**Background**

Café owners and households with a small terrace want a table for four that stays outside from spring to autumn and is put away flat for the winter. We need a round folding garden table, and we plan to make 1,500 a year.

We are a joinery works. We saw, mould, turn, steam-bend, veneer, press, rout and spray. Outside firms supply castings, tube and sheet metal work, plastic mouldings, glass, stone, woven goods and standard hardware.

**Goals**

- Seat four at a top 900 to 1,100 mm across.
- Suit chairs with seats 430 to 460 mm high: table height 720 to 780 mm.
- Give each sitter 250 mm of knee room, measured in from the edge at the middle of the place, 600 mm above the floor.
- Let one person fold and open it without tools or loose parts, with no push or lift above 50 N.
- Stay shut when carried on edge, and stay in one piece when an open table is picked up by its rim.

**Constraints**

- Mass: 18 kg at most.
- Folded: within 1,350 x 1,100 x 260 mm.
- Load: 600 N spread over the top or set near its middle. Nothing may break at 1.5 times that.
- Misuse: a hand leaning with 300 N on any one spot of the top, and a foot pressing with 500 N on the base.
- Stability: 200 N pressed down 50 mm inside the edge, at any side, must not tip it. The table will be tested to EN 581.
- Weather: sun, rain and wet paving, with no yearly treatment. Rain must drain from the top, and no part may bind when damp.
- Glasses must stand anywhere on the top, so no gap may exceed 5 mm.

---

## What the loads do to a table that folds

The hard requirements pull against each other. A wide stance resists tipping, but knee room and folded depth limit it. I choose a 1,000 mm top at 750 mm, the middle of both ranges.

A pedestal with a tilting top is the first alternative. A fixed square base whose edges stand 270 mm from the centre, as these glides do, is 540 mm deep however it is turned. The folded limit is 260 mm. Two leg frames crossing in an X, one nesting inside the other, fold flat, so I take those.

Load tries to flatten an X. With 600 N at the middle, each pair of feet carries 300 N at 293 mm from the centre. The outer frame's head takes 328 N at 160 mm, 312 mm above the crossing. The spreading force is (300 x 293 + 328 x 160) / 312 = 450 N, or 225 N on each side.

## Closing the triangle under the top

A strap between the low stretchers could hold the X. It would carry (300 x 293 + 328 x 160) / 280 = 500 N, and the top could still lift off the free frame. I let the top be the tie instead. The outer legs hinge on two bearers, 500 x 40 x 25 mm, and the inner legs end in round noses that sit in hooked cleats on the same bearers. Weight drives the noses deeper into the hooks. A lip reaches 14.5 mm under each nose, so lifting the rim does not part the top from the legs.

A stainless spring strip, 20 x 1.2 mm, drops a step behind the inner frame's upper rail and keeps the noses home. Pressing its tail up 8° frees the rail. That takes about 8.5 N, from 3EIδ/L³ with 33 mm of deflection at 185 mm, since the strip is bent 2° further than it sits.

To fold the table, the user presses the tail, pushes the inner frame about 15 mm toward the middle, raises that side of the top, closes the X and lets the top down on the legs. Tipping the table on its rim at the catch side first takes the weight off the hooks. The outer legs' heads are cranked toward the middle, which leaves room for the inner legs between them and the top.

## A top that swells and drains

The table is left bare in the rain, so I use teak. Softwood would need a yearly coat.

A solid disc would swell by roughly 0.8% across the grain, which is 8 mm over 1,000 mm, and it would hold puddles. Slats 50 mm wide swell 0.4 mm each, and gaps of 2.35 mm take that up.

Slats running the full 840 mm opening would sag about 9 mm under a 300 N hand, with 20 mm of thickness and a stiffness of 12,000 MPa. A centre rail 80 mm wide cuts the span to 378 mm and the sag to under 1 mm. The slats have tongues at both ends, in grooves 6 mm wide and 10 mm deep.

The rim has eight segments. With the same 45 mm left at each mitre, six would need boards 106 mm wide instead of 80. Each mitre has a hidden spline with its grain across the joint. The rim is 28 mm thick: 7 mm of wood, the 6 mm groove, the 8 mm spline slot and 7 mm below.

Four slats, those over the bearers, are also 28 mm thick. They are glued at both ends and carry the rim beyond the bearers. They are rebated to 20 mm to clear the cleats and the outer legs' heads.

## Legs and damp pivots

The legs are 25 mm thick, about 50 mm wide at the foot and 35 mm below the head. They are shallow curves whose edges stay within about 8° of the grain. The worst case puts all 600 N over one pair of feet. Each leg then bends with 300 N x 293 mm = 88 N·m at the crossing, where it is 42 mm wide. With the bolt's recess taken out, that gives about 13 MPa, or 19 MPa at 1.5 times the load. Clear teak breaks at some 80 MPa.

Stretchers and upper rails are 40 x 26 mm. A 500 N foot in the middle of the 400 mm span gives at most 500 x 400 / 4 = 50 N·m. The stretcher leans at 52° and bends about both axes, so it sees 50,000 x (0.62 / 4,507 + 0.79 / 6,933) = 13 MPa.

Each frame stands on a cross foot, 568 x 56 x 26 mm, with its glides 270 mm from the centre. On the legs alone they would stand at 199 mm, and the table, then 157 N, would tip under 157 N x 199 / 251 = 125 N near the front edge. Moving the legs out to the knee-room limit would give only about 155 N, and each bearer would then straddle a gap between slats. The legs end level on the cross foot, glued and screwed from below, so load presses the joint shut. With 300 N on each glide the inner foot bends with 300 x 84.5 = 25 N·m, or 4 MPa. Folded, the cross feet lie beyond the rim and add no depth.

The four pivots are M8 x 35 button head bolts, put in from the inside into brass inserts in blind holes, so none shows outside. A 2 mm nylon washer keeps the wood faces apart. Three disc springs under each head hold the clamp at about 650 N while the wood moves. Friction on each axis is then about 650 N x 0.2 x 15 mm x 2 = 4 N·m, where 15 mm is the mean radii of the nylon and steel washers added together. This is an estimate to be tested.

## Making 1,500 a year

Moulds and dies do not pay at this volume, and no piece needs one.

- **Rim segments** are mitred on the saw, then routed. A 63 mm disc cutter makes the slots, so their ends are round.
- **Centre rail and slats** are sawn, then tenoned or tongued on the router. A centred tongue lets a plain slat serve either hand.
- **Legs** are routed from planed boards in handed pairs. Their mortises have round ends, so the tenons do too.
- **Stretchers, rails, bearers and cross feet** are cut from moulded stock.
- **Cleats** are profiled on their side with the grain along the hook.
- **The catch** is laser cut from hard strip and bent three times on the brake, with 5 mm bends.

Bolts, inserts, disc springs, washers, screws, pegs, plugs and nylon glides are bought. The steel ones are stainless. Joints are glued freshly cut with waterproof glue, because teak is oily.

## Order of assembly

1. Lay the centre rail face down and push in the slats, spaced by a comb.
2. Glue and peg the two mortised rim segments to the rail. Add the splines and the other six segments, then the spring catch.
3. Fit an insert and a cleat to each bearer.
4. Glue and peg each leg frame, glue and screw on its cross foot, add the glides, and set the inserts in the outer legs.
5. Slide the inner frame head first into the outer one, bolt the crossing and plug its recesses.
6. Bolt on the bearers and screw them to the upturned top.

## Check against the brief

- **Diameter and height:** met, 1,000 and 750 mm.
- **Knee room:** met, 275 mm at front and back and more at the sides.
- **Effort:** missed at freeing the hooks and at closing the X. The top weighs about 122 N, and with the table standing it holds the noses in their hooks with about 450 x 122 / 600 = 92 N. Tipping the table on its rim removes that load, but takes about 167 x 293 / 793 = 62 N. Raising the top then takes 122 x 160 / 660 + 4 / 0.66 = 36 N at the rim, to be confirmed with the real friction. A 4 to 1 hand lever under the top has to push the catch rail free, at 92 / 4 = 23 N plus friction still to be measured. Closing the X raises the hinge, which stands 453 mm in from its foot, and takes (122 - 30) x 453 / (2 x 312) = 67 N at the heads, even with 30 N of the top held up at the rim. Springs between the low stretchers have to take this off the hand, with 67 x 312 / 280 = 75 N when open. Where they and the lever sit clear of the folding frames has to be worked out.
- **No tools or loose parts:** met as drawn: the catch is pressed by hand, and every piece stays glued, screwed or bolted on.
- **Stays shut on edge:** missed. Only hinge friction holds it, by estimate up to 11° from upright. Carried level, the frames swing down. A latch on the top has to hold the folded outer frame, and where it grips has to be worked out.
- **Picked up by the rim:** to be tested. The hook lips carry the free frame, and the spring catch has to keep the noses in them against the pull of the stretcher springs.
- **Mass:** not shown. 0.0257 m³ x 650 kg/m³ = 16.7 kg, about 17 kg with fittings, against 18 kg. Teak at 700 kg/m³ would exceed that, so the density of the teak bought has to be measured, and pieces thinned if it is too heavy.
- **Folded size:** met by estimate, 1,180 x 1,000 x 229 mm. To be measured on the first table.
- **600 N, and 1.5 times that:** met by calculation in the legs. The whole table is still to be load tested.
- **300 N hand:** met on the long slats, where the rim's lower lip sees about 1.9 MPa across the grain against 4 to 5 MPa. To be tested at the corner slats, whose ends bear partly over the spline slots, and at the rim's own joints. Missed close to the edge: at the rim itself the table tips at 167 x 270 / 230 = 196 N. The glides would have to stand 300 x 500 / (300 + 167) = 321 mm out on every side, or the buyer has to say whether tipping counts here.
- **500 N foot:** met in the bars, 13 MPa, and in the cross feet, whose glides stand 540 mm apart: 500 x 540 / 4 = 67,500 N·mm, and 67,500 / 6,309 = 11 MPa. The bars' tenons are to be load tested.
- **Stability:** met by calculation. At front and back it tips at 167 N x 270 / 180 = 250 N, at the sides at about 310 N. The test to EN 581 is still to be done.
- **Weather and drainage:** drainage is met by the open gaps. Bare teak, stainless steel, brass and nylon need no yearly treatment. The glue lines and the damp pivots are to be tested outdoors.
- **Gaps:** met, 2.35 mm.

Two weak spots remain. With the noses out and the top raised, only friction checks the X, so the user must hold it. A webbing strap between the low stretchers, just slack when open and made for 1.5 times the 500 N above, or 750 N, has to stop it from spreading. How it stays clear of the closing frames has to be worked out. The slat grooves also meet the spline slots, so rain reaches those glue lines. How to drain or seal them has to be settled before release.

## What comes next

The model that follows has no lever, stretcher springs, latch or strap yet, and all four hold up its release. Tipping, mass and folded size then have to be worked out again.

design.py (build123d, millimetres) builds the pieces and their assembly, and ends with product, the parts list, where each made piece names the folder of its shop programs. Its other words: bodies: what moves as one, the first standing still; joins: how the copies of a body hold; joints: a tree, each at 0 in the pose drawn; after: joints that move first; holds_by: the pair that keeps a setting, or hand, or load; lifted: off the floor for this move; stops: copies that meet at the end of a range; order: each copy with the way it comes from, and how far; show: about six seconds of the product at work; limbs: a latch, tab or flap that bends as part of its piece; carries: the load of its use; yearly: how many are made in a year; spec: the ratings, loads, sizes and flows of such a product.

FILE: design.py
"""Round folding teak garden table: a slatted top on two leg frames that cross."""
from math import acos, cos, degrees, radians, sin

from build123d import *


# Top
TOP_R, TOP_T, HEIGHT = 500, 28, 750
UNDER_Z = HEIGHT - TOP_T
SEGMENTS = 8
MITRE = 180 / SEGMENTS
OPENING = 420  # from the centre to the straight inner edge of a rim segment
CORNER_R = OPENING / cos(radians(MITRE))
RIM_ROUND = 4
CENTRE_W = 80
CENTRE_BEVEL = 6  # leads the inner legs' heads on to the centre rail
SLATS, SLAT_W = 16, 50  # in each field
SLAT_GAP = (2 * OPENING - SLATS * SLAT_W) / (SLATS + 1)  # for swelling and rain
LONG_ROWS, CORNER_ROW, BEARER_ROW, MITRED_ROW, SHORT_ROW, END_ROW = (0, 1, 2), 3, 4, 5, 6, 7  # outward from the middle
SLAT_T = 20  # over the bearers the slats are as thick as the rim
SEAM = 1  # at the shoulders of the slats
FIT = 0.2  # play of a tongue, spline or tenon
GROOVE_W, GROOVE_D = 6, 10
LIP = (SLAT_T - GROOVE_W) / 2
SLOT_R, SLOT_W, SLOT_D = 31.5, 8, 24  # disc-cut slots for the splines and the centre rail
SLOT_WALL = 7  # left between a spline and the rim's edge
SLOT_Z = -LIP - GROOVE_W - SLOT_W / 2
SLOT_RUN = (SLOT_R**2 - (SLOT_R - SLOT_D) ** 2) ** 0.5  # length over which a slot runs out
SLOT_END = TOP_R - SLOT_WALL - SLOT_RUN
MORTISE_FLAT = CENTRE_W + FIT - 2 * SLOT_RUN

# Legs in side view: x from the middle of the table, z from the floor
LEG_T, EASE = 25, 3
LEG_LEAN = 55.5  # of the grain
CROSS_Z = 390
HEEL_X, TOE_X, TOE_H = 259, 324, 6
BELLY_X, BACK_X, NECK_Z = 192, 152.5, 678  # the lower and the upper edge, where the head begins
BELLY_LEAN, BACK_LEAN = 62.5, 61
HINGE_X, HINGE_Z, HEAD_R = 160, 702, 20  # an outer leg's head is cranked, so that the inner one folds between it and the top
NOSE_X, NOSE_Z, NOSE_L = 192.5, 699.5, 5  # centre of an inner leg's round nose, and its level underside
NOSE_R, THROAT_R = 6.5, 4  # the nose and the hollows in heads and cleats; the corner below the throat
SEAT_Z = NOSE_Z + NOSE_R
OUTER_SPAN = 400  # between the outer legs
PIVOT_GAP = 2  # filled by a spacer washer
INNER_SPAN = OUTER_SPAN - 2 * (PIVOT_GAP + LEG_T)
BEARER_SPAN = OUTER_SPAN + 2 * (PIVOT_GAP + LEG_T)

# Stretchers and upper rails
RAIL_W, RAIL_T = 40, 26
STRETCHER_X, STRETCHER_Z, STRETCHER_LEAN = -205, 110, 52
UPPER_X, UPPER_Z, UPPER_LEAN = 163.5, 662, 61
UPPER_DROP, UPPER_SET = 8, 4  # the outer upper rail lies lower, and is set back from the folded inner legs
TENON_W, TENON_T, TENON_L, MORTISE_D = 30, 12, 18, 19
PEG_D, TOP_PEG_L, UPPER_PEG_L, LOWER_PEG_L = 6, 25, 30, 40  # as sold, and the depths of their holes
PEG_ROOM = 2  # left under a peg for glue; what stands proud is trimmed flush
TOP_PEG_Y = OPENING + SLOT_D / 2

# Bearers and catch
BEARER_L, BEARER_H = 500, 40
BEARER_T = 25
BEARER_EASE, BEARER_CORNER = 2, 4
BEARER_Y = (BEARER_SPAN + BEARER_T) / 2
RAIL_SCREW_X, SLAT_SCREW_X = 12, 130
SCREW_XS = (-SLAT_SCREW_X, -RAIL_SCREW_X, RAIL_SCREW_X, SLAT_SCREW_X)
CLEAT_T, CLEAT_H, CLEAT_TOP = 50, 46, HEIGHT - SLAT_T
CLEAT_Z = CLEAT_TOP - CLEAT_H
CLEAT_SCREWS = ((-222, 703), (-172, 714))
REBATE_Y = BEARER_SPAN / 2 + SEAM  # room for the cleats and the outer legs' heads under the thick slats
RAMP_X, HOOK_PLAY = -160, 1  # where the ramp meets the seat; play under the nose
CATCH_W, CATCH_T, CATCH_R = 20, 1.2, 5  # spring strip and its bends
CATCH_ROOT, CATCH_KNEE, CATCH_TAIL = 22, -35, -220  # x of its fixed end, its first bend and its thumb end
CATCH_STEP, CATCH_PLAY = 18, 1  # the step that drops behind the catch rail
CATCH_FREE, CATCH_LIFT = 2, 8  # degrees: bent further than it sits, and pressed up to free the rail

# Bought parts and their holes
BOLT_D, BOLT_L, BOLT_HEAD_D, BOLT_HEAD_H, BOLT_KEY = 8, 35, 14, 4.4, 5  # ISO 7380, put in from the inside
RUN_HOLE, RECESS_D, RECESS_H = 8.2, 18, 14
PLUG_D, PLUG_T = 17.9, 4.5  # a grain-matched plug hides each crossing bolt, and is drilled out to reach it
INSERT_D, INSERT_L, INSERT_DRIVE, INSERT_HOLE, INSERT_DEPTH = 13, 20, 5, 12, 22  # blind pilot for hardwood, set in epoxy
SPACER_D, WASHER_D, WASHER_BORE, WASHER_T = 24, 16, 8.4, 1.6
DISCS, DISC_D, DISC_BORE, DISC_T = 3, 16, 8.2, 0.9  # DIN 2093 A 16, in series under each bolt's head
DISC_FREE, DISC_H = 1.25, 1.07  # pressed to half their travel they clamp with 650 N, wet or dry
SCREW_D, SCREW_L, SCREW_HOLE, PILOT_D, PILOT_DEPTH = 4, 60, 4.5, 2.8, 22
CLEAT_SCREW_L, CATCH_SCREW_L, PAN_H = 70, 20, 3
GLIDE_D, GLIDE_H, GLIDE_X, GLIDE_Y = 16, 4, 293, 270
GLIDE_SCREW_D, GLIDE_SCREW_L, GLIDE_HOLE, GLIDE_SINK = 3, 20, 3.4, 1  # its head lies clear of the floor
GLIDE_PILOT_D, GLIDE_PILOT_DEPTH = 2.1, 18

# Cross feet, which carry the glides out so that a load near the front or back edge does not tip the table
FOOT_W, FOOT_H, FOOT_L, FOOT_CORNER = 56, 26, 568, 8
FOOT_X, FOOT_SCREW_X = 282, 264
FOOT_TOP = GLIDE_H + FOOT_H

# Folding: the noses slide out of their hooks, the X closes under the raised top, and the top drops on the legs
SLIDE_TILT, SLIDE_CLOSE, RAISE = 1.7, 3, 35
TILT, FOLD, CLOSE, SPREAD = 82.4, 56.3, 57.1, 66.3  # where the pivots end

DOWN, UP = (Align.CENTER, Align.CENTER, Align.MAX), (Align.CENTER, Align.CENTER, Align.MIN)
SIDE = Rot(0, 0, -LEG_LEAN) * Pos(0, -CROSS_Z)  # lays the side view on a leg's board, the crossing at its origin
CROSSING, HINGE = Pos(0, CROSS_Z), Pos(HINGE_X, HINGE_Z)
STRETCHER = Pos(STRETCHER_X, STRETCHER_Z) * Rot(0, 0, STRETCHER_LEAN)
UPPER = Pos(UPPER_X, UPPER_Z) * Rot(0, 0, UPPER_LEAN)
OUTER_UPPER = UPPER * Pos(-UPPER_DROP, -UPPER_SET)
SOLE = Pos(-GLIDE_X, GLIDE_H) * Rot(-90, 0, 0)
FOOT_SCREW = Pos(-FOOT_SCREW_X, GLIDE_H) * Rot(-90, 0, 0)


def polar(length, angle):
    return Vector(length, 0).rotate(Axis.Z, angle)


def touch(point, centre, radius, way):
    """Where a line from the point touches a circle; way is 1 anticlockwise of the point, -1 clockwise."""
    ray = point - centre
    return centre + ray.normalized().rotate(Axis.Z, way * degrees(acos(radius / ray.length))) * radius


def slat_y(row):
    return (row + 0.5) * (SLAT_W + SLAT_GAP)


def slat_outline(row, inset):
    """A slat's share of the opening, kept `inset` from the centre rail and the rim."""
    with BuildSketch() as outline:
        with Locations((0, -slat_y(row))):
            RegularPolygon(OPENING - inset, SEGMENTS, major_radius=False, rotation=MITRE)
        with Locations((CENTRE_W / 2 + inset, 0)):
            Rectangle(TOP_R, SLAT_W, align=(Align.MIN, Align.CENTER), mode=Mode.INTERSECT)
    return outline.sketch


def make_slat(row, thickness=SLAT_T):
    with BuildPart() as slat:
        extrude(slat_outline(row, SEAM), amount=thickness, dir=(0, 0, -1))
        with BuildSketch(Plane.XY.offset(-LIP - FIT / 2)):  # tongues
            add(slat_outline(row, SEAM - GROOVE_D))
        extrude(amount=FIT - GROOVE_W)
    return slat.part


def make_bearer_slat(hand):
    with BuildPart() as slat:
        add(make_slat(BEARER_ROW, TOP_T))
        with Locations((0, REBATE_Y - slat_y(BEARER_ROW), -SLAT_T)):
            Box(TOP_R, SLAT_W, TOP_T, align=(Align.MIN, Align.MAX, Align.MAX), mode=Mode.SUBTRACT)
        with Locations((SLAT_SCREW_X, BEARER_Y - slat_y(BEARER_ROW), -TOP_T)):
            Cylinder(PILOT_D / 2, PILOT_DEPTH, align=UP, mode=Mode.SUBTRACT)
        if hand < 0:
            mirror(about=Plane.XZ, mode=Mode.REPLACE)
    return slat.part


def rim_blank():
    """A rim segment along x, with a blind slot for a spline in each mitre."""
    with BuildPart() as rim:
        with BuildSketch():
            with BuildLine():
                edge = CenterArc((0, 0), TOP_R, 90 - MITRE, 2 * MITRE)
                Polyline(edge @ 1, polar(CORNER_R, 90 + MITRE), polar(CORNER_R, 90 - MITRE), edge @ 0)
            make_face()
        extrude(amount=-TOP_T)
        fillet(rim.edges().filter_by(GeomType.CIRCLE), RIM_ROUND)
        with BuildSketch(Plane.XY.offset(SLOT_Z)):
            for side in (1, -1):
                with Locations(Rot(0, 0, side * MITRE) * Pos(side * (SLOT_D - SLOT_R), SLOT_END - SLOT_R)):
                    SlotCenterToCenter(2 * SLOT_R, 2 * SLOT_R, rotation=90)
        extrude(amount=SLOT_W / 2, both=True, mode=Mode.SUBTRACT)
    return rim.part


def make_rim_segment():
    with BuildPart() as rim:
        add(rim_blank())
        with Locations((0, OPENING, -LIP)):  # groove for the slats
            Box(TOP_R, 2 * GROOVE_D, GROOVE_W, align=DOWN, mode=Mode.SUBTRACT)
    return rim.part


def make_mortised_rim_segment():
    with BuildPart() as rim:
        add(rim_blank())
        with BuildSketch(Plane.XY.offset(SLOT_Z)):  # mortise for the centre rail
            with Locations((0, OPENING + SLOT_D - SLOT_R)):
                SlotCenterToCenter(MORTISE_FLAT, 2 * SLOT_R)
        extrude(amount=SLOT_W / 2, both=True, mode=Mode.SUBTRACT)
        with Locations((0, TOP_PEG_Y, -TOP_T)):
            Cylinder(PEG_D / 2, TOP_PEG_L, align=UP, mode=Mode.SUBTRACT)
    return rim.part


def make_spline():
    """Its outline follows the slots of both mitres; its grain runs across the joint."""
    with BuildPart() as spline:
        with BuildSketch():
            with Locations((0, CORNER_R)):
                Rectangle(2 * SLOT_R, TOP_R - CORNER_R, align=(Align.CENTER, Align.MIN))
            for side in (1, -1):
                with Locations((side * (SLOT_D - SLOT_R), SLOT_END - SLOT_R)):
                    SlotCenterToCenter(2 * SLOT_R, 2 * SLOT_R - FIT, rotation=90, mode=Mode.INTERSECT)
        extrude(amount=(SLOT_W - FIT) / 2, both=True)
    return spline.part


def make_centre_rail():
    with BuildPart() as rail:
        Box(CENTRE_W, 2 * OPENING, TOP_T, align=DOWN)
        chamfer(rail.edges().group_by(Axis.Z)[0].sort_by(Axis.X)[-1], CENTRE_BEVEL)
        with BuildSketch(Plane.XY.offset(SLOT_Z)):  # tenons
            with Locations((0, OPENING + SLOT_D - SLOT_R)):
                SlotCenterToCenter(MORTISE_FLAT, 2 * SLOT_R - FIT)
            split(bisect_by=Plane.XZ.offset(-OPENING), keep=Keep.BOTTOM)
            mirror(about=Plane.XZ)
        extrude(amount=(SLOT_W - FIT) / 2, both=True)
        with Locations((0, 0, -LIP)), GridLocations(CENTRE_W, 0, 2, 1):  # grooves for the slats
            Box(2 * GROOVE_D, 2 * OPENING, GROOVE_W, align=DOWN, mode=Mode.SUBTRACT)
        with GridLocations(0, 2 * TOP_PEG_Y, 1, 2):
            Hole(PEG_D / 2)
        with Locations((0, 0, -TOP_T)), GridLocations(2 * RAIL_SCREW_X, BEARER_Y, 2, 3):  # for the bearers and the catch
            Cylinder(PILOT_D / 2, PILOT_DEPTH, align=UP, mode=Mode.SUBTRACT)
    return rail.part


def leg_outline(inner):
    """Side view of a leg: two shallow arcs that taper from the level sole to a hooked or a cranked head."""
    low, high = Vector(BELLY_X, NECK_Z), Vector(BACK_X, NECK_Z)
    with BuildSketch() as outline:
        with BuildLine():
            belly = TangentArc(low, (-HEEL_X, GLIDE_H), tangent=polar(-1, BELLY_LEAN))
            back = TangentArc(high, (-TOE_X, GLIDE_H + TOE_H), tangent=polar(-1, BACK_LEAN))
            Polyline(belly @ 1, (-TOE_X, GLIDE_H), back @ 1)
            if inner:
                crown = high + polar((SEAT_Z - NECK_Z) / sin(radians(BACK_LEAN)), BACK_LEAN)
                corners = (crown, NOSE_R), (low, THROAT_R)
                nose = CenterArc((NOSE_X, NOSE_Z), NOSE_R, 90, -180)
                Polyline(high, crown, nose @ 0)
                chin = Line(nose @ 1, nose @ 1 - (NOSE_L, 0))
                throat = TangentArc(chin @ 1, touch(low, chin @ 1 - (0, NOSE_R), NOSE_R, -1), tangent=(-1, 0))
                Line(throat @ 1, low)
            else:
                corners = (low, NOSE_R), (high, NOSE_R)
                front = Line(low, touch(low, HINGE.position, HEAD_R, 1))
                head = TangentArc(front @ 1, touch(high, HINGE.position, HEAD_R, -1), tangent=front % 1)
                Line(head @ 1, high)
        make_face()
        for corner, radius in corners:
            fillet(outline.vertices().sort_by_distance(corner)[0], radius)
    return outline.sketch


def rail_places(inner):
    """A frame's stretcher and upper rail in side view, each with the length of its pegs."""
    return (STRETCHER, LOWER_PEG_L), (UPPER if inner else OUTER_UPPER, UPPER_PEG_L)


def peg_place(rail, hand):
    """Where the peg of a rail's tenon enters the lower edge of a leg, in side view."""
    belly = leg_outline(False).edges().sort_by_distance((HEEL_X, CROSS_Z))[0]
    return rail * Pos(0, -belly.distance_to(rail.position), hand * (LEG_T - TENON_L) / 2) * Rot(-90, 0, 0)


def make_leg(inner, hand):
    """A leg flat on its board; its inside face is toward +z if hand is 1, toward -z if it is -1."""
    inside = Pos(0, 0, hand * LEG_T / 2)
    with BuildPart() as leg:
        extrude(SIDE * leg_outline(inner), amount=LEG_T / 2, both=True)
        fillet(leg.edges().filter_by(Axis.Z, reverse=True), EASE)
        with BuildSketch(inside):  # mortises
            with Locations(*[SIDE * rail for rail, _ in rail_places(inner)]):
                SlotOverall(TENON_W, TENON_T)
        extrude(amount=-hand * MORTISE_D, mode=Mode.SUBTRACT)
        with Locations(inside * SIDE * (CROSSING if inner else HINGE) * Rot(90 - 90 * hand, 0, 0)):  # the leg's own bolt
            CounterBoreHole(RUN_HOLE / 2, RECESS_D / 2, RECESS_H, LEG_T)
        if not inner:
            with Locations(inside * SIDE * CROSSING):  # insert for the inner leg's bolt
                Hole(INSERT_HOLE / 2, INSERT_DEPTH)
        for rail, length in rail_places(inner):
            with Locations(SIDE * peg_place(rail, hand)):
                Hole(PEG_D / 2, length)
        with Locations(SIDE * Pos(0, FOOT_TOP)):  # the leg ends level on its cross foot
            Box(2 * TOP_R, 2 * FOOT_H, 2 * LEG_T, align=(Align.CENTER, Align.MAX, Align.CENTER), mode=Mode.SUBTRACT)
        with Locations(SIDE * FOOT_SCREW):
            Hole(PILOT_D / 2, SCREW_L + 2)
    return leg.part


def make_cross_rail(span):
    """A stretcher or upper rail along z, with a round-edged, pegged tenon at each end."""
    with BuildPart() as rail:
        with BuildSketch():
            RectangleRounded(RAIL_W, RAIL_T, EASE)
        extrude(amount=span / 2, both=True)
        with BuildSketch():
            SlotOverall(TENON_W - FIT, TENON_T - FIT)
        extrude(amount=span / 2 + TENON_L, both=True)
        with Locations(Plane.XZ), GridLocations(0, span + TENON_L, 1, 2):
            Hole(PEG_D / 2)
    return rail.part


def make_cross_foot(span):
    """A cross foot along y, its top at z = 0, for legs with `span` between them; screws and glides go in from below."""
    with BuildPart() as foot:
        with BuildSketch():
            RectangleRounded(FOOT_W, FOOT_L, FOOT_CORNER)
        extrude(amount=-FOOT_H)
        fillet(foot.edges().filter_by(Axis.Z, reverse=True), EASE)
        with Locations((FOOT_X - GLIDE_X, 0, -FOOT_H)), GridLocations(0, 2 * GLIDE_Y, 1, 2):
            Hole(GLIDE_PILOT_D / 2, GLIDE_PILOT_DEPTH)
        with Locations(Pos(FOOT_X - FOOT_SCREW_X, 0, -FOOT_H) * OVER), GridLocations(0, span + LEG_T, 1, 2):
            CounterSinkHole(SCREW_HOLE / 2, SCREW_D, counter_sink_angle=90)
    return foot.part


def make_bearer(hand):
    """A bearer along x, its top at y = 0; its inside face is toward +z if hand is 1, toward -z if it is -1."""
    with BuildPart() as bearer:
        with BuildSketch(Plane.YZ):
            RectangleRounded(BEARER_H, BEARER_T, BEARER_EASE, align=(Align.MAX, Align.CENTER))
        extrude(amount=BEARER_L / 2, both=True)
        with BuildSketch() as side:
            Rectangle(BEARER_L, BEARER_H, align=(Align.CENTER, Align.MAX))
            fillet(side.vertices().group_by(Axis.Y)[0], BEARER_CORNER)
        extrude(amount=BEARER_T, both=True, mode=Mode.INTERSECT)
        with Locations((0, -UNDER_Z, hand * BEARER_T / 2)):
            with Locations(HINGE):
                Hole(INSERT_HOLE / 2, INSERT_DEPTH)
            with Locations(*CLEAT_SCREWS):
                Hole(PILOT_D / 2, PILOT_DEPTH)
        with Locations(Plane.XZ.offset(BEARER_H)), Locations(*[(x, 0) for x in SCREW_XS]):
            CounterSinkHole(SCREW_HOLE / 2, SCREW_D, counter_sink_angle=90)
    return bearer.part


def cleat_outline():
    """Side view, its top at y = 0: a ramp leads an inner leg's head along the seat and into the hook."""
    end, tip, wall = -BEARER_L / 2, -CENTRE_W / 2 - SEAM, -NOSE_X - NOSE_R
    lip_x, lip_z = NOSE_L - NOSE_X - HOOK_PLAY, NOSE_Z - NOSE_R - HOOK_PLAY
    with BuildSketch() as outline:
        with BuildLine():
            FilletPolyline((RAMP_X, SEAT_Z), (wall, SEAT_Z), (wall, lip_z), (lip_x, lip_z), radius=NOSE_R)
            TangentArc((lip_x, lip_z), (lip_x, CLEAT_Z), tangent=(1, 0))
            FilletPolyline((lip_x, CLEAT_Z), (end, CLEAT_Z), (end, CLEAT_TOP), radius=BEARER_CORNER)
            Polyline((end, CLEAT_TOP), (tip, CLEAT_TOP), (tip, UNDER_Z + SEAM), (RAMP_X, SEAT_Z))
        make_face()
    return Pos(0, -CLEAT_TOP) * outline.sketch


def make_catch_cleat():
    """Countersunk from both sides, so that it serves either bearer."""
    with BuildPart() as cleat:
        extrude(cleat_outline(), amount=CLEAT_T / 2, both=True)
        for turn in (0, 180):
            with Locations(*[Pos(x, z - CLEAT_TOP) * Rot(turn, 0, 0) * Pos(0, 0, CLEAT_T / 2) for x, z in CLEAT_SCREWS]):
                CounterSinkHole(SCREW_HOLE / 2, SCREW_D, counter_sink_angle=90)
    return cleat.part


def catch_path():
    """Middle of the strip in side view, from under the centre rail: a strut, a step behind the catch rail, a tail that lies on it."""
    edge = Vector(-UPPER_X, UPPER_Z - UNDER_Z) + polar(RAIL_W / 2 - EASE, 180 - UPPER_LEAN) + polar(RAIL_T / 2 - EASE, 90 - UPPER_LEAN)
    rise = EASE + CATCH_T / 2
    step = edge + ((rise + CATCH_PLAY - rise * cos(radians(UPPER_LEAN))) / sin(radians(UPPER_LEAN)), rise)
    return [Vector(CATCH_ROOT, -CATCH_T / 2), Vector(CATCH_KNEE, -CATCH_T / 2), step + polar(CATCH_STEP, -UPPER_LEAN), step, Vector(CATCH_TAIL, step.Y)]


def make_spring_catch():
    with BuildPart() as catch:
        with BuildSketch(Plane.XZ):
            with BuildLine():
                FilletPolyline(*catch_path(), radius=CATCH_R + CATCH_T / 2)
            trace(line_width=CATCH_T)
        extrude(amount=CATCH_W / 2, both=True)
        upright = catch.edges().filter_by(Axis.Z).group_by(Axis.X)
        fillet(upright[0] + upright[-1], CATCH_R)
        with GridLocations(2 * RAIL_SCREW_X, 0, 2, 1):
            Hole(SCREW_HOLE / 2, 2 * CATCH_T)
    return catch.part


def make_peg(length):
    with BuildPart() as peg:
        Cylinder(PEG_D / 2, length - PEG_ROOM, align=UP)  # as trimmed, without its flutes
        chamfer(peg.edges().sort_by(Axis.Z)[-1], 1)
    return peg.part


def make_pivot_bolt():
    with BuildPart() as bolt:
        Cylinder(BOLT_HEAD_D / 2, BOLT_HEAD_H, align=UP)
        fillet(bolt.edges().sort_by(Axis.Z)[-1], BOLT_HEAD_D / 4)
        Cylinder(BOLT_D / 2, BOLT_L, align=DOWN)
        with BuildSketch(Plane.XY.offset(BOLT_HEAD_H)):
            RegularPolygon(BOLT_KEY / 2, 6, major_radius=False)
        extrude(amount=-BOLT_KEY / 2, mode=Mode.SUBTRACT)
    return bolt.part

def make_pivot_insert():
    with BuildPart() as insert:
        Cylinder(INSERT_D / 2, INSERT_L, align=DOWN)
        Hole(BOLT_D / 2)
        with BuildSketch():
            RegularPolygon(BOLT_D / 2, 6, major_radius=False)
        extrude(amount=-INSERT_DRIVE, mode=Mode.SUBTRACT)
    return insert.part


def make_disc_spring():
    """As pressed, about its middle plane; the bore stands higher than the rim."""
    with BuildPart() as disc:
        with BuildSketch(Plane.XZ):
            Polygon((DISC_D / 2, -DISC_H / 2), (DISC_D / 2, DISC_T - DISC_H / 2), (DISC_BORE / 2, DISC_H / 2), (DISC_BORE / 2, DISC_H / 2 - DISC_T), align=None)
        revolve(axis=Axis.Z)
    return disc.part


def make_bolt_plug():
    with BuildPart() as plug:
        Cylinder(PLUG_D / 2, PLUG_T, align=DOWN)
    return plug.part


def make_washer(diameter, bore, thickness):
    with BuildPart() as washer:
        Cylinder(diameter / 2, thickness, align=UP)
        Hole(bore / 2)
    return washer.part


def make_screw(d, length, pan_h=0):
    """A wood screw with a cross recess: countersunk, or with a pan head of that height."""
    head = [(d / 2, 0), (d, 0), (d, pan_h / 2), (d / 2, pan_h), (0, pan_h)] if pan_h else [(d / 2, -d / 2), (d, 0), (0, 0)]
    with BuildPart() as screw:
        with BuildSketch(Plane.XZ):
            Polygon((0, -length), (d / 2, 1.2 * d - length), *head, align=None)
        revolve(axis=Axis.Z)
        with Locations(Pos(0, 0, pan_h), Pos(0, 0, pan_h) * Rot(0, 0, 90)):
            Box(d, 1, d / 2, align=DOWN, mode=Mode.SUBTRACT)
    return screw.part


def make_glide():
    with BuildPart() as glide:
        Cylinder(GLIDE_D / 2, GLIDE_H, align=DOWN)
        fillet(glide.edges().sort_by(Axis.Z)[0], EASE)
        with Locations(Pos(0, 0, GLIDE_SINK - GLIDE_H) * Rot(180, 0, 0)):
            CounterSinkHole(GLIDE_HOLE / 2, GLIDE_SCREW_D, counter_sink_angle=90)
    return glide.part


HANDS = (-1, 1)  # front, back
TOP, OVER = Pos(0, 0, HEIGHT), Rot(180, 0, 0)
OUTER = Rot(90, 0, 0)  # stands the side view up
INNER = Rot(0, 0, 180) * OUTER
LEGS = [(frame * Pos(0, 0, -hand * (span + LEG_T) / 2), hand, frame is INNER)  # side views of the outer, then the inner legs, front one first
        for frame, span, hands in ((OUTER, OUTER_SPAN, HANDS), (INNER, INNER_SPAN, HANDS[::-1])) for hand in hands]
GLIDES = [frame * Pos(0, 0, -hand * GLIDE_Y) * SOLE  # in the order of the legs
          for frame, hands in ((OUTER, HANDS), (INNER, HANDS[::-1])) for hand in hands]

def slat_places(*rows):
    """Four to a row, the right field first; a slat turned over serves the other hand."""
    return [TOP * Rot(0, 0, turn) * side * Pos(0, slat_y(row))
            for row in rows for turn in (0, 180) for side in (Location(), Pos(0, 0, -SLAT_T) * OVER)]


def pivot_places(depth):
    """Hinge, then crossing, `depth` below the inside face of the leg that the bolt passes through; z points inward."""
    return [Pos(x, hand * (span / 2 + depth), z) * Rot(hand * 90, 0, 0)
            for x, z, span in ((HINGE_X, HINGE_Z, OUTER_SPAN), (0, CROSS_Z, INNER_SPAN)) for hand in HANDS]


if __name__ == "__main__":
    rim, mortised_rim, spline = make_rim_segment(), make_mortised_rim_segment(), make_spline()
    long_slat, corner_slat, mitred_slat = make_slat(LONG_ROWS[0]), make_slat(CORNER_ROW), make_slat(MITRED_ROW)
    short_slat, end_slat, right_slat, left_slat = make_slat(SHORT_ROW), make_slat(END_ROW), make_bearer_slat(1), make_bearer_slat(-1)
    outer_rail, inner_rail, cleat = make_cross_rail(OUTER_SPAN), make_cross_rail(INNER_SPAN), make_catch_cleat()
    screw, cleat_screw, catch_screw = make_screw(SCREW_D, SCREW_L), make_screw(SCREW_D, CLEAT_SCREW_L), make_screw(SCREW_D, CATCH_SCREW_L, PAN_H)
    glide, glide_screw = make_glide(), make_screw(GLIDE_SCREW_D, GLIDE_SCREW_L)
    bolt, insert, disc, plug = make_pivot_bolt(), make_pivot_insert(), make_disc_spring(), make_bolt_plug()
    washer, spacer = make_washer(WASHER_D, WASHER_BORE, WASHER_T), make_washer(SPACER_D, WASHER_BORE, PIVOT_GAP)
    top_peg, upper_peg, lower_peg = make_peg(TOP_PEG_L), make_peg(UPPER_PEG_L), make_peg(LOWER_PEG_L)
    assembly = Compound(children=[
        TOP * make_centre_rail(),  # Centre rail-1
        *[TOP * Rot(0, 0, turn) * mortised_rim for turn in (0, 180)],  # Mortised rim segment
        *[TOP * Rot(0, 0, 2 * MITRE * k) * rim for k in (1, 2, 3, 5, 6, 7)],  # Rim segment
        *[TOP * Rot(0, 0, MITRE * (2 * k + 1)) * Pos(0, 0, SLOT_Z) * spline for k in range(SEGMENTS)],  # Spline
        *[Rot(0, 0, turn) * Pos(0, TOP_PEG_Y, UNDER_Z) * top_peg for turn in (0, 180)],  # Top peg
        *[place * long_slat for place in slat_places(*LONG_ROWS)],  # Long slat
        *[place * corner_slat for place in slat_places(CORNER_ROW)],  # Corner slat
        *[TOP * Rot(0, 0, turn) * Pos(0, slat_y(BEARER_ROW)) * right_slat for turn in (0, 180)],  # Right bearer slat
        *[TOP * Rot(0, 0, turn) * Pos(0, -slat_y(BEARER_ROW)) * left_slat for turn in (0, 180)],  # Left bearer slat
        *[place * mitred_slat for place in slat_places(MITRED_ROW)],  # Mitred slat
        *[place * short_slat for place in slat_places(SHORT_ROW)],  # Short slat
        *[place * end_slat for place in slat_places(END_ROW)],  # End slat
        Pos(0, -BEARER_Y, UNDER_Z) * OUTER * make_bearer(-1),  # Front bearer-1
        Pos(0, BEARER_Y, UNDER_Z) * OUTER * make_bearer(1),  # Back bearer-1
        *[Pos(x, hand * BEARER_Y, UNDER_Z - BEARER_H) * OVER * screw for hand in HANDS for x in SCREW_XS],  # Bearer screw
        *[Pos(0, hand * (BEARER_SPAN - CLEAT_T) / 2, CLEAT_TOP) * OUTER * cleat for hand in HANDS],  # Catch cleat
        *[Pos(x, hand * (BEARER_SPAN / 2 - CLEAT_T), z) * Rot(hand * 90, 0, 0) * cleat_screw for hand in HANDS for x, z in CLEAT_SCREWS],  # Cleat screw
        Pos(0, 0, UNDER_Z) * make_spring_catch(),  # Spring catch-1
        *[Pos(side * RAIL_SCREW_X, 0, UNDER_Z - CATCH_T) * OVER * catch_screw for side in HANDS],  # Catch screw
        LEGS[0][0] * SIDE.inverse() * make_leg(False, -1),  # Front outer leg-1
        LEGS[1][0] * SIDE.inverse() * make_leg(False, 1),  # Back outer leg-1
        LEGS[2][0] * SIDE.inverse() * make_leg(True, 1),  # Front inner leg-1
        LEGS[3][0] * SIDE.inverse() * make_leg(True, -1),  # Back inner leg-1
        *[OUTER * place * outer_rail for place in (STRETCHER, OUTER_UPPER)],  # Outer rail
        INNER * STRETCHER * inner_rail,  # Inner stretcher-1
        INNER * UPPER * inner_rail,  # Catch rail-1
        Pos(-FOOT_X, 0, FOOT_TOP) * make_cross_foot(OUTER_SPAN),  # Outer cross foot-1
        Rot(0, 0, 180) * Pos(-FOOT_X, 0, FOOT_TOP) * make_cross_foot(INNER_SPAN),  # Inner cross foot-1
        *[leg * FOOT_SCREW * OVER * screw for leg, *_ in LEGS],  # Foot screw
        *[leg * peg_place(STRETCHER, hand) * lower_peg for leg, hand, _ in LEGS],  # Lower peg
        *[leg * peg_place(UPPER if inner else OUTER_UPPER, hand) * upper_peg for leg, hand, inner in LEGS],  # Upper peg
        *[place * glide for place in GLIDES],  # Glide
        *[place * Pos(0, 0, GLIDE_SINK - GLIDE_H) * OVER * glide_screw for place in GLIDES],  # Glide screw
        *[place * insert for place in pivot_places(LEG_T + PIVOT_GAP)],  # Pivot insert
        *[place * spacer for place in pivot_places(LEG_T + PIVOT_GAP)],  # Spacer washer
        *[place * washer for place in pivot_places(RECESS_H)],  # Washer
        *[place * Rot(180 * k, 0, 0) * disc for k in range(DISCS) for place in pivot_places(RECESS_H - WASHER_T - (k + 0.5) * DISC_H)],  # Disc spring
        *[place * bolt for place in pivot_places(RECESS_H - WASHER_T - DISCS * DISC_H)],  # Pivot bolt
        *[place * plug for place in pivot_places(0)[2:]],  # Bolt plug
    ])


def copies(name, *numbers):
    return [f"{name}-{n}" for n in numbers]


def put(names, way, travel=60):
    return {"put": names, "from": list(way), "travel": travel}


def outward(k):
    """The way out from the k-th rim segment, counted from the back."""
    return polar(1, 90 + 2 * MITRE * k)


def field(first):
    """The slats on one side of the centre rail: 1 is the right field, 3 the left."""
    return [*copies("Long slat", *[4 * row + first + n for row in LONG_ROWS for n in (0, 1)]),
            *[c for name in ("Corner", "Mitred", "Short", "End") for c in copies(f"{name} slat", first, first + 1)],
            *[f"{name} bearer slat-{(first + 1) // 2}" for name in ("Right", "Left")]]


def fittings(*numbers):
    return [c for name in ("Lower peg", "Upper peg", "Foot screw", "Glide", "Glide screw") for c in copies(name, *numbers)]


def bolt_set(n):
    """What goes into the recess of pivot n, in order: 1 and 2 are the hinge, 3 and 4 the crossing."""
    return [f"Washer-{n}", *copies("Disc spring", *range(n, n + 4 * DISCS, 4)), f"Pivot bolt-{n}"]


def frame_steps(legs, rails, foot, numbers, side):
    """Glue up one frame by itself; side is 1 if it leans to the right."""
    return [{"put": [legs[0]]}, put(rails, BACK), put([legs[1]], BACK),
            *[put(copies(peg, *numbers), (side * sin(radians(lean)), 0, -cos(radians(lean))))
              for peg, lean in (("Lower peg", STRETCHER_LEAN), ("Upper peg", UPPER_LEAN))],
            put([foot], BELOW), put(copies("Foot screw", *numbers), BELOW, 70),
            put(copies("Glide", *numbers), BELOW), put(copies("Glide screw", *numbers), BELOW)]


def pivot_steps(*numbers):
    """Slip the spacer washer into the gap and bolt the pivot from the inside, front then back."""
    return [step for n, way in zip(numbers, (BACK, FRONT)) for step in (put([f"Spacer washer-{n}"], BELOW), *[put([c], way) for c in bolt_set(n)])]


FRONT, BACK, BELOW = (0, -1, 0), (0, 1, 0), (0, 0, -1)
MADE = ["Centre rail", "Mortised rim segment", "Rim segment", "Spline", "Long slat", "Corner slat", "Right bearer slat",
        "Left bearer slat", "Mitred slat", "Short slat", "End slat", "Front bearer", "Back bearer", "Catch cleat",
        "Front outer leg", "Back outer leg", "Front inner leg", "Back inner leg", "Outer rail", "Inner stretcher",
        "Outer cross foot", "Inner cross foot"]
RING = ["Mortised rim segment-1", *copies("Rim segment", 1, 2, 3), "Mortised rim segment-2", *copies("Rim segment", 4, 5, 6)]
OUTER_LEGS, INNER_LEGS = ["Front outer leg-1", "Back outer leg-1"], ["Front inner leg-1", "Back inner leg-1"]
OUTER_RAILS, INNER_RAILS = copies("Outer rail", 1, 2), ["Inner stretcher-1", "Catch rail-1"]
OUTER_FOOT, INNER_FOOT = "Outer cross foot-1", "Inner cross foot-1"
BEARERS = ["Front bearer-1", "Back bearer-1"]
TEAK = {"material": "teak", "finish": "teak"}
STAINLESS = {"material": "stainless steel 304", "finish": "stainless steel"}

product = {
    "name": "Round folding teak garden table",
    "yearly": 1500,
    "pieces": {
        **{name: {"folder": name.lower().replace(" ", "_"), **TEAK} for name in MADE},
        "Catch rail": {"folder": "inner_stretcher", **TEAK},
        "Spring catch": {"folder": "spring_catch", "material": "stainless spring steel 301", "finish": "stainless steel"},
        **{name: {"bought": f"wood dowel {PEG_D} x {length}, teak, fluted, trimmed flush", **TEAK}
           for name, length in (("Top peg", TOP_PEG_L), ("Upper peg", UPPER_PEG_L), ("Lower peg", LOWER_PEG_L))},
        "Bearer screw": {"bought": f"WOOD {SCREW_D}x{SCREW_L}", **STAINLESS},
        "Foot screw": {"bought": f"WOOD {SCREW_D}x{SCREW_L}", **STAINLESS},
        "Cleat screw": {"bought": f"WOOD {SCREW_D}x{CLEAT_SCREW_L}", **STAINLESS},
        "Catch screw": {"bought": f"pan head wood screw {SCREW_D} x {CATCH_SCREW_L}, cross recess, stainless steel", **STAINLESS,
                        "threads": [{"male": True, "d": SCREW_D, "pitch": -1.8, "from": [0, 0, -CATCH_SCREW_L], "to": [0, 0, 0]}]},
        "Pivot bolt": {"bought": f"button head screw ISO 7380 M{BOLT_D} x {BOLT_L}, A2, with thread lock patch", **STAINLESS,
                       "threads": [{"male": True, "d": BOLT_D, "pitch": 1.25, "from": [0, 0, -BOLT_L], "to": [0, 0, 0]}]},
        "Pivot insert": {"bought": f"threaded insert for wood M{BOLT_D} x {INSERT_L}, hexagon socket, flush, brass", "material": "brass C360", "finish": "brass",
                         "threads": [{"male": False, "d": BOLT_D, "pitch": 1.25, "from": [0, 0, -INSERT_L], "to": [0, 0, -INSERT_DRIVE]},
                                     {"male": True, "d": INSERT_D, "pitch": -4, "from": [0, 0, -INSERT_L], "to": [0, 0, 0]}]},
        "Disc spring": {"bought": f"disc spring DIN 2093 A, {DISC_D} x {DISC_BORE} x {DISC_T}, free height {DISC_FREE}, stainless steel",
                        "material": "stainless spring steel 301", "finish": "stainless steel"},
        "Washer": {"bought": f"ISO7089 M{BOLT_D}", **STAINLESS},
        "Bolt plug": {"bought": f"wood plug {RECESS_D}, teak, face grain, trimmed flush", **TEAK},
        "Spacer washer": {"bought": "plastic washer M8, 8.4 x 24 x 2, wide, nylon", "material": "PA6", "finish": "white plastic"},
        "Glide": {"bought": f"screw-on furniture glide {GLIDE_D} x {GLIDE_H}, nylon", "material": "PA6", "finish": "#e6dccd plastic"},
        "Glide screw": {"bought": f"WOOD {GLIDE_SCREW_D}x{GLIDE_SCREW_L}", **STAINLESS},
    },
    "bodies": {
        "top": ["Centre rail-1"],
        "outer frame": OUTER_LEGS + OUTER_RAILS + [OUTER_FOOT] + fittings(1, 2) + copies("Pivot insert", 3, 4) + copies("Spacer washer", 1, 2, 3, 4) + bolt_set(3) + bolt_set(4),
        "inner frame": INNER_LEGS + INNER_RAILS + [INNER_FOOT] + fittings(3, 4) + copies("Bolt plug", 1, 2),
    },
    "joins": [
        *[[slat, "Centre rail-1", "glue"] for slat in field(1) + field(3)],
        *[[slat, RING[k], "glue"]  # the thick slats carry the rim, so their outer tongues are glued too
          for slat, k in zip(copies("Right bearer slat", 1, 2) + copies("Left bearer slat", 1, 2), (7, 3, 5, 1))],
        *[[f"Spline-{k + 1}", RING[(k + side) % SEGMENTS], "glue"] for k in range(SEGMENTS) for side in (0, 1)],
        *[[piece, f"Mortised rim segment-{n}", "glue"] for n in (1, 2) for piece in ("Centre rail-1", f"Top peg-{n}")],
        *[[f"Catch cleat-{n}", bearer, "glue"] for n, bearer in enumerate(BEARERS, 1)],
        *[[f"Bolt plug-{n}", leg, "glue"] for n, leg in enumerate(INNER_LEGS, 1)],
        *[[rail, leg, "glue"] for rails, legs in ((OUTER_RAILS + [OUTER_FOOT], OUTER_LEGS), (INNER_RAILS + [INNER_FOOT], INNER_LEGS)) for rail in rails for leg in legs],
        *[[f"{name}-{n}", leg, "glue"] for n, leg in enumerate(OUTER_LEGS + INNER_LEGS, 1) for name in ("Lower peg", "Upper peg")],
    ],
    "limbs": [{"name": "catch", "of": "Spring catch-1", "box": [[CATCH_TAIL - 1, -CATCH_W, -2 * BEARER_H], [CATCH_KNEE, CATCH_W, 0]],
               "at": [CATCH_KNEE, 0, UNDER_Z - CATCH_T / 2], "axis": BACK, "range": [0, CATCH_LIFT]}],
    "joints": [
        # Open, the hooks stop the X from spreading and the top from lifting, and the spring catch keeps the noses in them.
        # Folded, the top shuts the inner legs' heads in, and the clamped hinge holds it down with about 4 N m
        {"name": "hinge", "type": "hinge", "on": "top", "moves": "outer frame", "at": [HINGE_X, 0, HINGE_Z], "axis": BACK,
         "range": [-TILT, FOLD], "after": {"catch": CATCH_LIFT, "crossing": -CLOSE}, "holds_by": ["Washer-1", "Front outer leg-1"], "lifted": True},
        {"name": "crossing", "type": "hinge", "on": "outer frame", "moves": "inner frame", "at": [0, 0, CROSS_Z], "axis": FRONT,
         "range": [-CLOSE, SPREAD], "after": {"catch": CATCH_LIFT, "hinge": -RAISE}, "holds_by": ["Spring catch-1", "Catch rail-1"], "lifted": True},
    ],
    "stops": [{"joint": "hinge", "at": -TILT, "between": ["Front outer leg-1", "Corner slat-2"]},
              {"joint": "hinge", "at": FOLD, "between": ["Front outer leg-1", "Catch cleat-1"]},
              {"joint": "crossing", "at": -CLOSE, "between": ["Front inner leg-1", "Outer rail-2"]},
              {"joint": "crossing", "at": SPREAD, "between": [INNER_FOOT, "Rim segment-5"]}],
    "order": [
        {"put": ["Centre rail-1"]},  # the top is glued up face down on a flat jig, whose comb spaces the slats
        put(field(1), (1, 0, 0)), put(field(3), (-1, 0, 0)),
        *[put([RING[k]], outward(k)) for k in (0, 4)],
        put(copies("Top peg", 1, 2), BELOW),
        *[put([f"Spline-{k + 1}"], outward(k + 0.5 + 2 * side)) for k, side in ((0, 1), (3, -1), (4, 1), (7, -1))],
        *[put([RING[k]], outward(k)) for k in (1, 3, 5, 7)],
        *[put([f"Spline-{k + 1}"], outward(k + 0.5 + 2 * side)) for k, side in ((1, 1), (2, -1), (5, 1), (6, -1))],
        *[put([RING[k]], outward(k)) for k in (2, 6)],
        put(["Spring catch-1"], BELOW), put(copies("Catch screw", 1, 2), BELOW),
        *[{"group": bearer, "steps": [{"put": [bearer]}, put([f"Pivot insert-{n}"], way), put([f"Catch cleat-{n}"], way),
                                      put(copies("Cleat screw", 2 * n - 1, 2 * n), way, 80)]}
          for n, bearer, way in zip((1, 2), BEARERS, (BACK, FRONT))],
        {"group": "inner frame", "steps": frame_steps(INNER_LEGS, INNER_RAILS, INNER_FOOT, (3, 4), -1)},
        {"group": "base", "steps": [
            *frame_steps(OUTER_LEGS, OUTER_RAILS, OUTER_FOOT, (1, 2), 1), put(["Pivot insert-3"], BACK), put(["Pivot insert-4"], FRONT),
            put(["@inner frame"], polar(1, -LEG_LEAN).rotate(Axis.X, 90), 900),  # head first, as its cross foot is wider than the outer frame
            *pivot_steps(3, 4), put(["Bolt plug-1"], BACK), put(["Bolt plug-2"], FRONT),
            put(["@Front bearer-1"], FRONT), put(["@Back bearer-1"], BACK), *pivot_steps(1, 2)]},
        put(["@base"], BELOW),  # in the works the top still lies face down
        put(copies("Bearer screw", *range(1, 9)), BELOW, 70),
    ],
    "show": [
        {"move": {"catch": CATCH_LIFT}, "seconds": 0.4},
        {"move": {"hinge": -SLIDE_TILT, "crossing": -SLIDE_CLOSE}, "seconds": 0.3},
        {"move": {"hinge": -RAISE, "crossing": -CLOSE}, "seconds": 1.1},
        {"move": {"hinge": FOLD, "catch": 0}, "seconds": 1.2},
        {"move": {"hinge": FOLD}, "seconds": 0.4},
        {"move": {"hinge": -RAISE, "catch": CATCH_LIFT}, "seconds": 1.2},
        {"move": {"hinge": -SLIDE_TILT, "crossing": -SLIDE_CLOSE}, "seconds": 1.1},
        {"move": {"hinge": 0, "crossing": 0}, "seconds": 0.3},
        {"move": {"catch": 0}, "seconds": 0.2},
    ],
    "carries": [{"on": ["Centre rail-1"], "newtons": 600}],  # the rated 60 kg may be spread over the whole top
    "spec": {"size": [2 * TOP_R, 2 * TOP_R, HEIGHT], "use": "outdoor",
             "loads": [{"on": "Long slat-1", "newtons": 300, "way": BELOW},  # a hand leans on one slat, a foot treads on a stretcher
                       {"on": "Outer rail-1", "newtons": 500, "way": BELOW}]},
}
